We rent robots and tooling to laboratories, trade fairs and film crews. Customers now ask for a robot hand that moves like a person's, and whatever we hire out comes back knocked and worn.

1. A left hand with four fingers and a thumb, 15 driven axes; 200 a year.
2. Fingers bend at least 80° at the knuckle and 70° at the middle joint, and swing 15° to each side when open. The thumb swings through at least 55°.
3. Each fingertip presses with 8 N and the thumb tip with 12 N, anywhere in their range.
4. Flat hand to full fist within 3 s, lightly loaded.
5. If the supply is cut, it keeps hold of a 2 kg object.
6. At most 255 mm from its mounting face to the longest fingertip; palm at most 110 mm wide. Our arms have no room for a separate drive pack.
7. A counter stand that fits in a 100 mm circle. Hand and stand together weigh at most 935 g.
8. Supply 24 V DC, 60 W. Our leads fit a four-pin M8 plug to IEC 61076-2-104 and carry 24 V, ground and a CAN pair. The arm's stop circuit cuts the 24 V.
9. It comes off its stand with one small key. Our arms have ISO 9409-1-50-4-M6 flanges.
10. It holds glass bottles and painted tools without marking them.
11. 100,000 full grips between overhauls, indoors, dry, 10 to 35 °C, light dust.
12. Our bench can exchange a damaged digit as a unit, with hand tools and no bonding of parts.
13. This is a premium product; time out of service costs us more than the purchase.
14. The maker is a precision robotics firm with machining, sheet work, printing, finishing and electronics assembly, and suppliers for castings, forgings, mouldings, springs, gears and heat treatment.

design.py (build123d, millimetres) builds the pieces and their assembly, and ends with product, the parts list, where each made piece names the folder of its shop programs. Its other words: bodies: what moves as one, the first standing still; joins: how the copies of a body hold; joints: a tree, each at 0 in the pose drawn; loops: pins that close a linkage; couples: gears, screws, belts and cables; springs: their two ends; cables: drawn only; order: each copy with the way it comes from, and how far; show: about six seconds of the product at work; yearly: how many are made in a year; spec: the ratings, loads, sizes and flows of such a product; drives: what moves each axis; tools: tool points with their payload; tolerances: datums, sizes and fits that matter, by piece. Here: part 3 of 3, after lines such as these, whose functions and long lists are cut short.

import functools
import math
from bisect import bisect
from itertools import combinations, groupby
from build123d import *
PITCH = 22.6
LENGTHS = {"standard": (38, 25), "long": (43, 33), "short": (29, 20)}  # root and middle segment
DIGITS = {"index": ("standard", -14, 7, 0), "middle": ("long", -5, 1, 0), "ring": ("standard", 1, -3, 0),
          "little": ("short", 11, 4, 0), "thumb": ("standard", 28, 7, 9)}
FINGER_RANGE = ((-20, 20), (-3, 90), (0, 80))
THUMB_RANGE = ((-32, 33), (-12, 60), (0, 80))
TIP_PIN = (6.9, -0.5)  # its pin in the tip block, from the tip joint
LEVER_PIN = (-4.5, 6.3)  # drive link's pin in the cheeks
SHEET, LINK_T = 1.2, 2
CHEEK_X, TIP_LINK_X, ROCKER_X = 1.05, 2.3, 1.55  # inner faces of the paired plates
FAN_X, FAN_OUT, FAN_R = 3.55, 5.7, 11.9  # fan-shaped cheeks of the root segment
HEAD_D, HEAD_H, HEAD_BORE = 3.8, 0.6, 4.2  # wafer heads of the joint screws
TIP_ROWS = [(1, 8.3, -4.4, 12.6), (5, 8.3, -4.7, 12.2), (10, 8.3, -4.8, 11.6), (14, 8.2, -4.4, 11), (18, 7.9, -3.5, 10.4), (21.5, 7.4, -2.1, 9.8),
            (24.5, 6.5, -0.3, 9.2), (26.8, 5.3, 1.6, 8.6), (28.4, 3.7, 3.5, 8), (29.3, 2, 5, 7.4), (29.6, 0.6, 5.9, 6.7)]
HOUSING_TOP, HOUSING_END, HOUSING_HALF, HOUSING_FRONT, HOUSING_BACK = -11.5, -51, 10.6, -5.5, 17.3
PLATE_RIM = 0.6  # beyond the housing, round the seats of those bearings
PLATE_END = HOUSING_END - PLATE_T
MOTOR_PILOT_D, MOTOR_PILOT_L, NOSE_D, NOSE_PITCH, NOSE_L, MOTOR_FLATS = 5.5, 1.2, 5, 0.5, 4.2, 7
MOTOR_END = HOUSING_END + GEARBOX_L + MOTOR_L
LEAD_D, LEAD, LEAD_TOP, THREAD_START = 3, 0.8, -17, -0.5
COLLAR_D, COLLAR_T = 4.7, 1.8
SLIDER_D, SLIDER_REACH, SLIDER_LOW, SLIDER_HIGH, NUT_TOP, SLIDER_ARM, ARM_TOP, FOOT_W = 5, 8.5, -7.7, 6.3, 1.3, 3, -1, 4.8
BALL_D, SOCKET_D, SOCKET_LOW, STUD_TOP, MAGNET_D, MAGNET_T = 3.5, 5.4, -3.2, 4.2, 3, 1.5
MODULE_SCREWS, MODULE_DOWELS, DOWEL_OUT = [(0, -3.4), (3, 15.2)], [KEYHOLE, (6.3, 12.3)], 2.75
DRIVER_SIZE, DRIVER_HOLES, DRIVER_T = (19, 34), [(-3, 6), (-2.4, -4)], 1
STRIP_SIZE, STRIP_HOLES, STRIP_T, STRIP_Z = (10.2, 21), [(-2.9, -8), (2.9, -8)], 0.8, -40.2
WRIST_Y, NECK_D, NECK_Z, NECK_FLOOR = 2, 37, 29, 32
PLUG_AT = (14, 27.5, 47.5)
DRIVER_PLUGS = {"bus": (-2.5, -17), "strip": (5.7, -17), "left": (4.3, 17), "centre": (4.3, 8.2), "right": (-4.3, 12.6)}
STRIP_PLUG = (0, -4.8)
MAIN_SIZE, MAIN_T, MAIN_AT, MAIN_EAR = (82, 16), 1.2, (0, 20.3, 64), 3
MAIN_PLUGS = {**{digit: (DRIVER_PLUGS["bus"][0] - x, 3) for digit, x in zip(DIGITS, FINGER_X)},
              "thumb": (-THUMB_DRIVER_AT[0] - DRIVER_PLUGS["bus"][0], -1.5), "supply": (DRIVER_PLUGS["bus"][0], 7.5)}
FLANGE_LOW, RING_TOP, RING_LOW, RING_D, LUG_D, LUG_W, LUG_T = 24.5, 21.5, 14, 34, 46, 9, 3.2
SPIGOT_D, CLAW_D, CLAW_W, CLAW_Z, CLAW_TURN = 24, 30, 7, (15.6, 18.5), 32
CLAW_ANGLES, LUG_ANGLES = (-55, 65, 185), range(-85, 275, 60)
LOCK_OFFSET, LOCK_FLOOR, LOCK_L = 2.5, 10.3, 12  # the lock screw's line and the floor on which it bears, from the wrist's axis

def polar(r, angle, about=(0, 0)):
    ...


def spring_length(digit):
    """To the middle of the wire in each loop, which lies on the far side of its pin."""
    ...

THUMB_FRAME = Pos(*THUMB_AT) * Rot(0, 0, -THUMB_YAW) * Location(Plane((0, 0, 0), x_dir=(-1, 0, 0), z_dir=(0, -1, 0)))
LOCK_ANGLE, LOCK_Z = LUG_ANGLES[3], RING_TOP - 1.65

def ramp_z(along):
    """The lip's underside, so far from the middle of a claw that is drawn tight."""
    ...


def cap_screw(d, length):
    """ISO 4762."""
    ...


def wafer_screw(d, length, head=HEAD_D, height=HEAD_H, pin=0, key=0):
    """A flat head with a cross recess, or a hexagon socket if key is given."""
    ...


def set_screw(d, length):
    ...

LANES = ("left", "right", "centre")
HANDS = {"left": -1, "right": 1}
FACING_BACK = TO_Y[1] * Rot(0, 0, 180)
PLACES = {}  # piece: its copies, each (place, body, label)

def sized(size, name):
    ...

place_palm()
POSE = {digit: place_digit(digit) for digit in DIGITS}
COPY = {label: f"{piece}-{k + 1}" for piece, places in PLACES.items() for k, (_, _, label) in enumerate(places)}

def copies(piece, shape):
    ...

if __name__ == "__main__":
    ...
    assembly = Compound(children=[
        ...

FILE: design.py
        *copies("Tab screw", wafer_screw(1.6, 2.5)),  # Tab screw
        *copies("Anchor screw", wafer_screw(2, FAN_OUT - HEAD_H - FAN_X, pin=SHEET)),  # Anchor screw
        *copies("Yoke screw", wafer_screw(2.5, 4, 7.8, 0.8)),  # Yoke screw
        *copies("Shell screw", wafer_screw(2.5, 4, 4.3, 0.7)),  # Shell screw
        *copies("Main board screw", wafer_screw(2, 4)),  # Main board screw
        *copies("Short frame screw", cap_screw(2.5, 8)),  # Short frame screw
        *copies("Frame screw", cap_screw(2.5, 12)),  # Frame screw
        *copies("Module screw", cap_screw(2.5, 16)),  # Module screw
        *copies("Wing screw", cap_screw(2.5, 20)),  # Wing screw
        *copies("Set screw", set_screw(2, 2)),  # Set screw
        *copies("Lock screw", set_screw(2, LOCK_L)),  # Lock screw
    ])


# ---------------------------------------------------------------- product
def point(frame, *at):
    return [round(v, 4) for v in (frame * Pos(*at)).position]


def way(frame, *direction):
    return [round(v, 6) for v in (frame * Pos(*direction)).position - frame.position]


def made(name, material, finish, **more):
    return {name: {"folder": name.lower().replace(" ", "_"), "material": material, "finish": finish, **more}}


def thread(d, pitch, z0, z1, male=True):
    return [{"male": male, "d": d, "pitch": pitch, "from": [0, 0, z0], "to": [0, 0, z1]}]


def steel(name, **more):
    return {"bought": name, "material": "stainless steel", "finish": "stainless steel", **more}


SATIN, BLACK, PAD = "#a39c92 anodised aluminium", "#1b1c20 anodised aluminium", "#1c1f26 rubber"
STAINLESS, HARD_ALLOY, ALLOY, BRONZE, NBR = "stainless steel 303", "aluminium 7075-T6", "aluminium 6061-T6", "phosphor bronze", "rubber NBR"
MOTOR = "ironless brushless gear motor 8 mm with Hall sensors, 9 V, 29000 rpm, 1.3 mNm at 0.5 A, {} planetary gearbox {}:1"
BEARING, RACE = "thrust ball bearing F3-8M 3 x 8 x 3.5", "deep groove ball bearing 618/3, open, 3 x 7 x 2"
BALL_JOINT = "axial ball joint 3.5 mm, M3 socket with hexagon recess, M2 stud with hexagon"
pieces = {}
for name in ("Heel", "Palm shell", "Back shell"):
    pieces |= made(name, ALLOY, SATIN)
for name in ("Lock ring", "Wrist flange"):
    pieces |= made(name, HARD_ALLOY, "aluminium")
for name in ("Palm frame", "Thumb carrier", "Bearing plate", "Finger push rod", "Thumb push rod", "Centre rod"):
    pieces |= made(name, HARD_ALLOY, BLACK)
for name in ("Drive housing", "Fingertip block", "Fingertip shell"):
    pieces |= made(name, HARD_ALLOY, SATIN)
for name in ("Eye shaft", "Joint shaft"):
    pieces |= made(name, STAINLESS, "stainless steel")
for name in ("Rocker pin", "Lever pin"):
    pieces |= made(name, "stainless steel 420", "stainless steel")

for hand in HANDS:
    pieces |= made(f"Middle cheek {hand}", HARD_ALLOY, SATIN) | made(f"Finger shroud {hand}", "PA12", "#1f2025 plastic") | made(f"Thumb shroud {hand}", "PA12", "#1f2025 plastic")
for name in ("Rod eye", "Rod coupler", "Thumb drive link"):
    pieces |= made(name, "stainless steel 304", "stainless steel")
for name in ("Eye bush", "Joint bush", "Motor pinion", "Rocker plate", "Thumb rocker plate"):
    pieces |= made(name, BRONZE, "bronze")
for name in ("Palm pad", "Fingertip pad"):
    pieces |= made(name, NBR, PAD)
for name in ("Main board", "Driver board", "Encoder strip"):
    pieces |= made(name, "FR4", "black plastic")
for size in LENGTHS:
    for hand in HANDS:
        for segment in ("root", "middle"):
            pieces |= made(sized(size, f"finger {segment} {hand}"), HARD_ALLOY, SATIN) | made(sized(size, f"{segment} cover {hand}"), NBR, PAD)
    pieces |= made(sized(size, "drive link"), "stainless steel 304", "stainless steel") | made(sized(size, "tip link"), "stainless steel 304", "stainless steel")
for size in (*LENGTHS, "thumb"):
    pieces |= made(sized(size, "tip spring"), "spring steel", "blackened steel")
pieces |= made("Foot", "acetal (POM)", "white plastic") | made("Vent grille", "PA12", "black plastic") | made("Knuckle yoke", "alloy steel 42CrMo4", "#34353a nickel")
pieces |= made("Thumb rod coupler", "wear steel 450 HB", "nickel")
pieces |= made("Lead screw", STAINLESS, "stainless steel", threads=thread(LEAD_D, LEAD, THREAD_START, LEAD_TOP - HOUSING_END))
pieces |= made("Screw collar", STAINLESS, "stainless steel", threads=thread(LEAD_D, LEAD, 0, COLLAR_T, male=False))
pieces |= made("Slider", BRONZE, "bronze", threads=thread(LEAD_D, LEAD, SLIDER_LOW, NUT_TOP, male=False))
for name, *gearbox in (("Knuckle motor", "two-stage", 25), ("Middle joint motor", "three-stage", 64)):
    pieces |= {name: steel(MOTOR.format(*gearbox), grams=9.5, threads=thread(NOSE_D, NOSE_PITCH, -MOTOR_PILOT_L, -NOSE_L)), f"{name} shaft": steel(MOTOR.format(*gearbox))}
pieces |= {
    "Thrust bearing housing washer": steel(BEARING), "Thrust bearing shaft washer": steel(BEARING), "Screw bearing outer ring": steel(RACE), "Screw bearing inner ring": steel(RACE),
    "Knuckle bush": {"bought": "wrapped composite bush 6 x 8 x 6", "material": "mild steel strip with sintered bronze and PTFE lining", "finish": "tin-plated steel", "grams": 0.99},
    "Ball socket": steel(BALL_JOINT, threads=thread(3, 0.5, SOCKET_LOW, SLIDER_LOW + 0.5)),
    "Ball stud": steel(BALL_JOINT, threads=thread(2, 0.4, STUD_TOP, STUD_TOP + 3.5)),
    "Encoder magnet": {"bought": "MAGNET 3x1.5"},
    "Plug": {"bought": "panel plug M8, 4 pins, 30 V 3 A, IEC 61076-2-104", "material": "brass", "finish": "nickel", "threads": thread(8, 1, 0, -6.5)},
    "Cross pin": {"bought": "ISO2338 1.5x4"}, "Long dowel": {"bought": "ISO2338 2x10"}, "Module dowel": {"bought": "ISO2338 2x12"}, "Spring pin": {"bought": "ISO2338 1x4"},
    "Joint screw": steel("wafer head screw M1.6 x 3.5", threads=thread(1.6, 0.35, 0, -3.5)),
    "Eye screw": steel("wafer head socket screw M1.6 x 3.5", threads=thread(1.6, 0.35, 0, -3.5)),
    "Board screw": steel("small wafer head screw M1.6 x 3", threads=thread(1.6, 0.35, 0, -3)),
    "Tab screw": steel("wafer head screw M1.6 x 2.5", threads=thread(1.6, 0.35, 0, -2.5)),
    "Anchor screw": steel("hardened wafer head screw M2 with dog point 1.5", material="stainless steel 420", threads=thread(2, 0.4, 0, FAN_X + HEAD_H - FAN_OUT)),
    "Yoke screw": steel("large wafer head screw M2.5 x 4", threads=thread(2.5, 0.45, 0, -4)),
    "Shell screw": steel("wafer head screw M2.5 x 4", threads=thread(2.5, 0.45, 0, -4)),
    "Main board screw": steel("wafer head screw M2 x 4", threads=thread(2, 0.4, 0, -4)),
    "Short frame screw": {"bought": "ISO4762 M2.5x8"}, "Frame screw": {"bought": "ISO4762 M2.5x12"}, "Module screw": {"bought": "ISO4762 M2.5x16"}, "Wing screw": {"bought": "ISO4762 M2.5x20"},
    "Set screw": {"bought": "ISO4026 M2x2"}, "Lock screw": {"bought": "ISO4026 M2x12"}}

bodies = {"hand": []}
for places in PLACES.values():
    for _, body, label in places:
        bodies.setdefault(body, []).append(COPY[label])

joins = [[COPY["palm pad"], COPY["palm shell"], "glue"], [COPY["vent grille"], COPY["back shell"], "glue"]]
joins.append([COPY["lock screw"], COPY["lock ring"], "glue"])  # thread lock
joints, loops, couples, springs, drives, tools, order = [], [], [], [], [], [], []
X, Y, Z = (1, 0, 0), (0, 1, 0), (0, 0, 1)
AXES = ("spread", "knuckle", "middle")
# The motor (2.8 mNm/A, 5.3 ohm) is rated 1.3 mNm; peak is 1.8 mNm, at the limit of 0.7 A. The screws then hold a grip without current.
# The knuckle's gearbox (0.81) gives 26 and 37 mNm, the middle joint's (0.73) 61 and 85 mNm. Spur pair 0.93, greased thread 0.42 and slider guide 0.86
# leave 69 and 98 N on each of a knuckle's two sliders, pull or push, and 160 and 225 N on a centre slider's pull; its push is held to half the rated current.
# Each torque is that force on the shortest lever in the whole range: 6.7 to spread a finger and 5.9 the thumb, 7.7 and 9.6 to bend their knuckles,
# and at the middle joint 3.58 (short), 4.16 (standard), 4.35 (long) and 5.96 (thumb). Where a lever is longer, the controller takes the current back.
SPEEDS = (60, 60, 30)  # means over the range, at 25000 rpm and up to half the rated force
TORQUES = {"short": ((0.9, 1.3), (1.05, 1.5), (0.57, 0.8)), "standard": ((0.9, 1.3), (1.05, 1.5), (0.66, 0.93)), "long": ((0.9, 1.3), (1.05, 1.5), (0.69, 0.97)),
           "thumb": ((0.8, 1.15), (1.3, 1.85), (0.95, 1.3))}


def rig_digit(digit):
    """Joins, joints, loops and drives of a digit."""
    at = POSE[digit]
    copy, body = lambda label: COPY[f"{digit} {label}"], lambda name: name if name == "hand" else f"{digit} {name}"

    def joint(name, on, moves, axis, form="hinge", **more):
        joints.append({"name": f"{digit} {name}", "type": form, "on": body(on), "moves": body(moves), "at": point(at[moves], 0, 0, 0), "axis": way(at[moves], *axis), **more})

    def loop(a, b, *place, **more):
        loops.append({"between": [body(a), body(b)], "at": point(at[b], *place), **(more or {"axis": way(at[b], *X)})})

    def join(how, a, *others):
        joins.extend([copy(a), copy(b), how] for b in others)

    ranges = [[end - now for end in ends] for ends, now in zip(THUMB_RANGE if digit == "thumb" else FINGER_RANGE, DIGITS[digit][1:])]
    joint("spread", "hand", "yoke", Y, range=ranges[0])
    joint("knuckle", "yoke", "root", X, range=ranges[1], **({"after": {"thumb spread": -DIGITS[digit][1]}} if digit == "thumb" else {}))
    joint("middle", "root", "middle", X, range=ranges[2])
    joint("tip", "middle", "tip", X)
    joint("rocker", "root", "rocker", X)
    joint("drive link", "rocker", "drive link", X)
    loop("drive link", "middle", 0, *LEVER_PIN)
    springs.append({"copy": copy("spring"), "from": [body("middle"), point(at["spring"], 0, 0, 0)], "to": [body("tip"), point(at["spring"], 0, 0, spring_length(digit))]})
    join("press", "bush", "housing")
    join("press", "plate", "dowel 0", "dowel 1")
    for hand, s in HANDS.items():
        joint(f"{hand} tip link", "root", f"{hand} tip link", X)
        loop(f"{hand} tip link", "tip", s * (TIP_LINK_X + SHEET / 2), *TIP_PIN)
        join("press", f"{hand} root", "eye shaft", f"{hand} knuckle bush", f"{hand} middle bush")
        join("press", f"{hand} eye bush", f"{hand} eye")
        join("press", f"{hand} rocker", "link pin", "coupler pin")
        join("press", f"{hand} cheek", "lever pin", "cheek pin", "spring pin")
        join("glue", f"{hand} shroud", f"{hand} rod")
        join("glue", f"{hand} root cover", f"{hand} root")
        join("glue", f"{hand} middle cover", f"{hand} middle")
    join("press", "tip pin", "tip block")
    join("glue", "tip pad", "tip shell")
    for lane in LANES:
        joint(f"{lane} eye", "rocker" if lane == "centre" else "root", f"{lane} eye", X)
        joint(f"{lane} rod", f"{lane} eye", f"{lane} rod", Y)
        joint(f"{lane} slider", "hand", f"{lane} slider", Z, "slide")
        joint(f"{lane} screw", "hand", f"{lane} screw", Z)
        joint(f"{lane} motor", "hand", f"{lane} motor", Z)
        loop(f"{lane} rod", f"{lane} slider", 0, -SLIDER_REACH, 0, type="ball")
        couples.append({"follows": f"{digit} {lane} screw", "drive": f"{digit} {lane} slider", "ratio": -360 / LEAD, "between": [copy(f"{lane} lead screw"), copy(f"{lane} slider")]})
        couples.append({"follows": f"{digit} {lane} motor", "drive": f"{digit} {lane} screw", "ratio": -1, "between": [copy(f"{lane} pinion"), copy(f"{lane} lead screw")]})
        join("glue", f"{lane} motor", "plate")  # thread lock
        join("glue", f"{lane} socket", f"{lane} slider")  # thread lock
        join("glue", f"{lane} stud", f"{lane} rod")  # thread lock
        join("press", f"{lane} cross pin", f"{lane} rod")
        join("glue", f"{lane} pinion", f"{lane} motor shaft")
        join("glue", f"{lane} collar", f"{lane} lead screw")
        join("glue", f"{lane} magnet", f"{lane} slider")
    for axis, lane, other, speed, (rated, peak) in zip(AXES, LANES, ("knuckle", "spread", "knuckle"), SPEEDS, TORQUES.get(digit) or TORQUES[DIGITS[digit][0]]):
        drives.append({"joint": f"{digit} {axis}", "by": [copy(f"{lane} motor"), copy(f"{lane} motor shaft")], "rated": rated, "peak": peak, "speed": speed, "with": f"{digit} {other}"})
    tools.append({"on": copy("tip pad"), "at": point(at["tip"], 0, TIP_ROWS[4][2] + 0.4, TIP_ROWS[4][0]), "payload_kg": 1.5 if digit == "thumb" else 1})


def step(labels, frame=Pos(), direction=None, travel=0, digit=""):
    names = [label if label.startswith("@") else COPY[f"{digit} {label}".strip()] for label in labels.split(", ")]
    return {"put": names, **({"from": way(frame, *direction), "travel": travel} if direction else {})}


def build_digit(digit):
    """The finger, with its rods hanging, goes into the post, and the drive follows from below. A straight key then passes up through each slider's foot and draws the
    ball socket into it; for the centre one it passes the plate's empty dowel hole too. Magnets and dowel close these ways afterwards."""
    at = POSE[digit]
    put = lambda labels, body="module", direction=None, travel=0: step(labels, at[body], direction, travel, digit)
    group = lambda name, *steps: order.append({"group": f"{digit} {name}", "steps": list(steps)})
    each = lambda label: ", ".join(f"{lane} {label}" for lane in LANES)
    up, down, ahead, behind, left, right = (0, 0, 1), (0, 0, -1), (0, -1, 0), (0, 1, 0), (-1, 0, 0), (1, 0, 0)
    sides = (("right", right, left), ("left", left, right))
    rod = lambda lane: (put(f"{lane} rod", f"{lane} rod", down, 10),
                        {**put(f"{lane} cross pin"), "path": [way(at[f"{lane} rod"], 0, -8, 0), way(at[f"{lane} rod"], 30 if lane == "right" else -30, 0, 0)]})
    group("linkage", put("right rocker"), put("link pin, coupler pin", "root", left, 8), put("drive link", "root", left, 8), put("centre eye", "root", left, 8), put("left rocker", "root", left, 8),
          put("lever pin", "root", left, 8), *(put(f"{hand} cheek", "root", out, 8) for hand, out, _ in sides), put("spring", "spring", up, 20), put("cheek pin, spring pin", "root", left, 15))
    group("tip", put("tip block"), put("tip shell", "tip", up, 15), put("tip screw", "tip", behind, 8), put("tip pad", "tip", ahead, 15))
    for hand, out, inward in sides:
        group(f"{hand} eye", put(f"{hand} eye"), put(f"{hand} eye bush", "root", inward, 6))
        group(f"{hand} root", put(f"{hand} root"), put(f"{hand} knuckle bush", "root", inward, 10), put(f"{hand} middle bush", "root", out, 8))
    group("finger", put(f"@{digit} right root"), put("yoke", "root", left, 20), {**put(f"@{digit} linkage"), "path": [way(at["root"], -3, 0, 0), way(at["root"], 0, 0, 50)]},
          *rod("centre"), put("eye shaft", "root", left, 25), put("middle shaft", "root", left, 20), put(f"@{digit} left root", "root", left, 20), put("left tip link, right tip link", "middle", up, 45),
          *(put(f"{hand} anchor", "root", out, 10) for hand, out, _ in sides), put(f"@{digit} tip", "middle", up, 20), put("tip pin, tip shaft", "root", left, 20),
          *(put(labels, "root", out, 15) for hand, out, _ in sides for labels in (f"{hand} middle", f"{hand} middle screw, {hand} tip joint screw, {hand} knuckle screw", f"{hand} root cover",
                                                                                  f"{hand} middle cover", f"@{digit} {hand} eye", f"{hand} eye screw")),
          *rod("left"), *rod("right"), *(put(f"{lane} socket, {lane} stud", f"{lane} rod", down, 10) for lane in LANES), *(put(f"{hand} shroud", f"{hand} rod", ahead, 12) for hand in HANDS))
    group("drive", put("plate"), put("dowel 1", "module", down, 12), *(put(f"{lane} outer ring, {lane} inner ring", "module", up, 6) for lane in LANES),
          *(put(f"{lane} motor, {lane} motor shaft", "module", up, 15) for lane in LANES[::-1]), *(put(f"{lane} housing washer, {lane} shaft washer", "module", down, 8) for lane in LANES),
          put(each("lead screw"), "module", down, 45), put(each("collar"), "module", up, 36), *(put(f"{lane} slider", "module", up, 45) for lane in LANES),
          *(put(f"{lane} pinion", "module", down, 8) for lane in LANES))
    group("module", put("housing"), put("bush", "module", behind, 12), put(f"@{digit} finger", "module", ahead, 30), put("yoke screw", "module", behind, 10), put(f"@{digit} drive", "module", down, 45),
          {**put(each("magnet")), "path": [way(at["module"], 0, 0, -2), way(at["module"], 0, -15, 0)]}, put("dowel 0", "module", down, 14),
          {**put("strip"), "path": [way(at["module"], 0, -1.4 - PLATE_RIM, 0), way(at["module"], 0, 0, -35)]}, put("strip screw 0, strip screw 1", "module", ahead, 8),
          *([] if digit == "thumb" else [put("driver", "module", behind, 8), put("driver screw 0, driver screw 1", "module", behind, 8)]))


def numbered(label, count):
    return ", ".join(f"{label} {k}" for k in range(count))


def build_hand():
    put = lambda labels, direction=None, travel=0, frame=Pos(): step(labels, frame, direction, travel)
    up, down, ahead, behind = (0, 0, 1), (0, 0, -1), (0, -1, 0), (0, 1, 0)
    order.extend([
        {"group": "heel", "steps": [put("heel"), put("wrist flange", down, 10), put(numbered("flange screw", 3), up, 40), put("plug", behind, 15)]},
        {"group": "back", "steps": [put("back shell"), put("vent grille", ahead, 30)]},
        {"group": "palm", "steps": [put("palm shell"), put("palm pad", ahead, 40)]},
        {"group": "foot", "steps": [put("foot"), put("lock ring", up, 10), put(numbered("foot screw", 3), down, 20)]},
        put("palm frame"), put("thumb carrier", down, 35), put("carrier screw", up, 15)])
    for digit in ("index", "little", "middle", "ring"):
        order.extend([put(f"@{digit} module", up, 110), put("ring module screw 0, wing screw" if digit == "ring" else numbered(f"{digit} module screw", 2), down, 45)])
    side_screws = lambda hand, numbers: ", ".join(f"{hand} shell screw {k}" for k in numbers)
    order.extend([
        put("@palm", ahead, 40), *(put(side_screws(hand, range(4)), (s, 0, 0), 10) for hand, s in HANDS.items()),
        {"put": ["@thumb module"], "path": [way(THUMB_FRAME, 0, 0, DOWEL_OUT + 0.5), [0, 0, -45]]}, put(numbered("thumb module screw", 2), down, 25, THUMB_FRAME),
        put("thumb driver", down, 30), put(numbered("thumb driver screw", 2), down, 30),
        put("main board", behind, 10), put(numbered("main screw", 2), behind, 10), put("@heel", down, 40), put(numbered("heel screw", 4), down, 30),
        put("@back", behind, 40), *(put(f"{side_screws(hand, (4, 5))}, {hand} tab screw", (s, 0, 0), 10) for hand, s in HANDS.items()),
        {"put": ["@foot"], "turn": {"at": [0, WRIST_Y, 0], "axis": [0, 0, 1], "angle": CLAW_TURN}, "from": [0, 0, -1], "travel": 12}, put("lock screw", (*polar(1, LOCK_ANGLE), 0), 15)])


for digit in DIGITS:
    rig_digit(digit)
    build_digit(digit)
build_hand()


def gesture(seconds, **poses):
    """A move to the spread, knuckle bend and middle bend given for each digit."""
    return {"move": {f"{digit} {axis}": to - now for digit, pose in poses.items() for axis, to, now in zip(AXES, pose, DIGITS[digit][1:])}, "seconds": seconds}


show = [gesture(2.2, index=(0, 68, 58), middle=(0, 72, 60), ring=(0, 72, 60), little=(0, 67, 58), thumb=(30, -10, 40)),
        gesture(2.1, index=(-12, 0, 0), middle=(8, 0, 0), thumb=(-15, -5, 10)),
        gesture(1.7, index=(-2, 52, 39), middle=(0, 10, 15), ring=(5, 5, 12), little=(14, 5, 12), thumb=(-8, 32.5, 24)),
        gesture(1.4, **{digit: pose[1:] for digit, pose in DIGITS.items()})]


def cable(d, colour, *corners):
    """A lead laid along corners, each bent to a little over three times its thickness."""
    at = [Vector(p) for p in corners]
    ways = [(b - a).normalized() for a, b in zip(at, at[1:])]
    through = [(at[0], ways[0])]
    for p, before, after in zip(at[1:], ways, ways[1:]):
        back = 3.4 * d * math.tan(math.radians(before.get_angle(after)) / 2)
        if (p - before * back - through[-1][0]).dot(before) > 0.2:
            through.append((p - before * back, before))
        through.append((p + after * back, after))
    through.append((at[-1], ways[-1]))
    return {"d": d, "finish": f"{colour} plastic", "through": [["hand", [round(v, 2) for v in p], [round(v, 3) for v in w]] for p, w in through]}


def digit_cables(digit):
    """All lie still, as no motor, sensor or board moves with a finger."""
    module, board, leads = POSE[digit]["module"], POSE[digit]["driver"], []
    inside = lambda *corners: [point(module, *p) for p in corners]
    gap, low, strip_y = HOUSING_HALF + 0.45, HOUSING_END + 0.9, HOUSING_FRONT - STRIP_T - 0.95

    def plug(name, across, out, height=0.85):
        u, v = DRIVER_PLUGS[name]
        return [point(board, u + across, v + math.copysign(k, v), DRIVER_T + height) for k in (out, 0)]

    for across, colour in zip(range(-2, 3), ("red", "black", "white", "yellow", "blue")):
        x, y, z = point(Pos(*MAIN_AT) * FACING_BACK, MAIN_PLUGS[digit][0] + across * (-1 if digit == "thumb" else 1), MAIN_PLUGS[digit][1], MAIN_T + 1.5)
        bow = [] if digit == "thumb" else [(x, y, z + 3.5), (x, y + 1.6, z + 8)]
        end = plug("bus", across, y - point(board, 0, DRIVER_PLUGS["bus"][1], 0)[1] if digit == "thumb" else 3.5, 1.5)
        leads.append(cable(0.8, colour, (x, y, z), *bow, *end))
    for core, colour in ((0.4, "red"), (-0.4, "black")):
        tail = MOTOR_END + 0.75 + core * 0.6
        strip = inside((core, strip_y, STRIP_Z + STRIP_PLUG[1]), (core, strip_y, low + core))
        over = lambda v: point(board, DRIVER_PLUGS["centre"][0] + core, v, DRIVER_T + 2.2)
        if digit == "thumb":
            strip += inside((-17, strip_y, low + core)) + [(33.7 + core, 11, 66.3 + core), (33.7 + core, 19.6, 66.3 + core)]
            ways = {"left": inside((-8, 5.5, tail), (-12.5, 5.5, tail), (-14 + core, 1, -36)) + [(32.3 + core, -18, 63 + core)],
                    "right": inside((8, 5.5, tail), (12.5, 5.5, tail), (12.5, -8.8 + core, -53), (-13, -8.8 + core, -53)) + [(23.7 + core, -13.8, 65.5)],
                    "centre": inside((-7, 14.1, tail), (-12.5, 14.1, tail), (-14 + core, 9, -38)) + [(32.3 + core, -9.4, 61 + core)]}
        else:
            strip += inside((-PITCH / 2, strip_y, low + core), (-PITCH / 2, 17 + core, low + core), (-PITCH / 2, 19.5 + core, PLATE_END + 1))
            ways = {lane: inside((s * 8, 4.4, tail), (s * gap, 5.6, tail), (s * gap, 15.3, tail - 2), (s * 7.6, 19, tail - 2)) for lane, s in HANDS.items()}
            ways["centre"] = inside((-6, 15, tail), (-6, 19, tail)) + [over(19.1), over(12)]
        leads += [cable(0.4, colour, *strip, *plug("strip", core, 1.6 if digit == "thumb" else 2)),
                  *(cable(0.4, colour, *lead, *plug(lane, core, 2.2 if digit == "thumb" else {"left": 2.2, "right": 6.6, "centre": 1.4}[lane])) for lane, lead in ways.items())]
    return leads


def inlet_core(pin, d, colour):
    """From the M8 plug to the main board, with a loop that lets it be plugged in before the heel is home. Its housing is snapped on after the cores have passed the heel"""
    (x, y, z), (u, v) = PLUG_AT, MAIN_PLUGS["supply"]
    x, z, out, over, to_x, to_y = x - 1.5 + pin, z + (1, -1)[pin % 2], y - 14 + pin // 2, 55.2 - 0.95 * pin, MAIN_AT[0] - u + 3 - 2 * pin, MAIN_AT[1] + MAIN_T + 1.4
    return cable(d, colour, (x, y - 9, z), (x, out, z), (31, out, z), (31, 21.2, over), (to_x + 8, 21.2, over), (to_x, to_y, over - 1.5), (to_x, to_y, MAIN_AT[2] + v))


# Rails. +24V: from the M8 plug (pin 1, return pin 3), 2.5 A at most, through the main board's 3 A fuse and polarity switch to five digit plugs. Each driver board keeps
#   its draw under 0.47 A: a motor that holds 0.7 A at rest takes 0.12 A from the rail. The stop button of the arm that carries the hand cuts the rail, and the
#   lead screws then hold the grip without a brake or current.
#   +9V: for a digit's three motors, from a step-down converter on its driver board.
#   +3V3: from the main board's step-down converter, 0.6 A, for its controller and CAN transceiver (plug pins 2 and 4); from another on each driver board, of which 60 mA is drawn.
# Each digit: a five-core ribbon (+24V, ground, reset, serial out and in) from the main board to its driver board; the thumb's, whose cores arrive in the other order,
#   has a six-way plug at the main board. Three DRV8847 bridges on each driver board, limited to 0.7 A,
#   each have an eight-core lead to their motor (three phases, three Hall signals, +3V3, ground). The Hall edges count a slider's travel in steps of 0.006 or less, and
#   the count is stored when the rail falls; a four-core ribbon (I2C) goes to the encoder strip, whose three sensors each check one slider's count as its magnet passes.
#   A thermistor on the driver board and the summed square of each motor's current take the limit back to 0.4 A when a motor grows hot.
cables = [inlet_core(0, 1, "red"), inlet_core(1, 1, "black"), inlet_core(2, 0.6, "white"), inlet_core(3, 0.6, "blue"), *(lead for digit in DIGITS for lead in digit_cables(digit))]


def lip_band(z):
    """Claw and ramp are each held closely to the face on which the flange stands, so that the bayonet comes tight within 5 degrees of its place."""
    at = polar(SPIGOT_D / 2 + 1.5, CLAW_ANGLES[0])
    return {"general": "ISO 2768-mK", "datums": [[*at, RING_TOP], [0, 0, LOCK_Z]], "features": [{"at": [*at, z], "place": 0.02}]}


product = {
    "name": "Dexterous five-finger robot hand, 15 axes", "yearly": 200,
    "pieces": pieces, "bodies": bodies, "joins": joins, "joints": joints, "loops": loops, "couples": couples, "springs": springs, "drives": drives, "tools": tools,
    "cables": cables, "order": order, "show": show, "tolerances": {"Wrist flange": lip_band(CLAW_Z[1]), "Lock ring": lip_band(ramp_z(0))},
    "spec": {"grams": 935, "volts": 24, "watts": 60}}
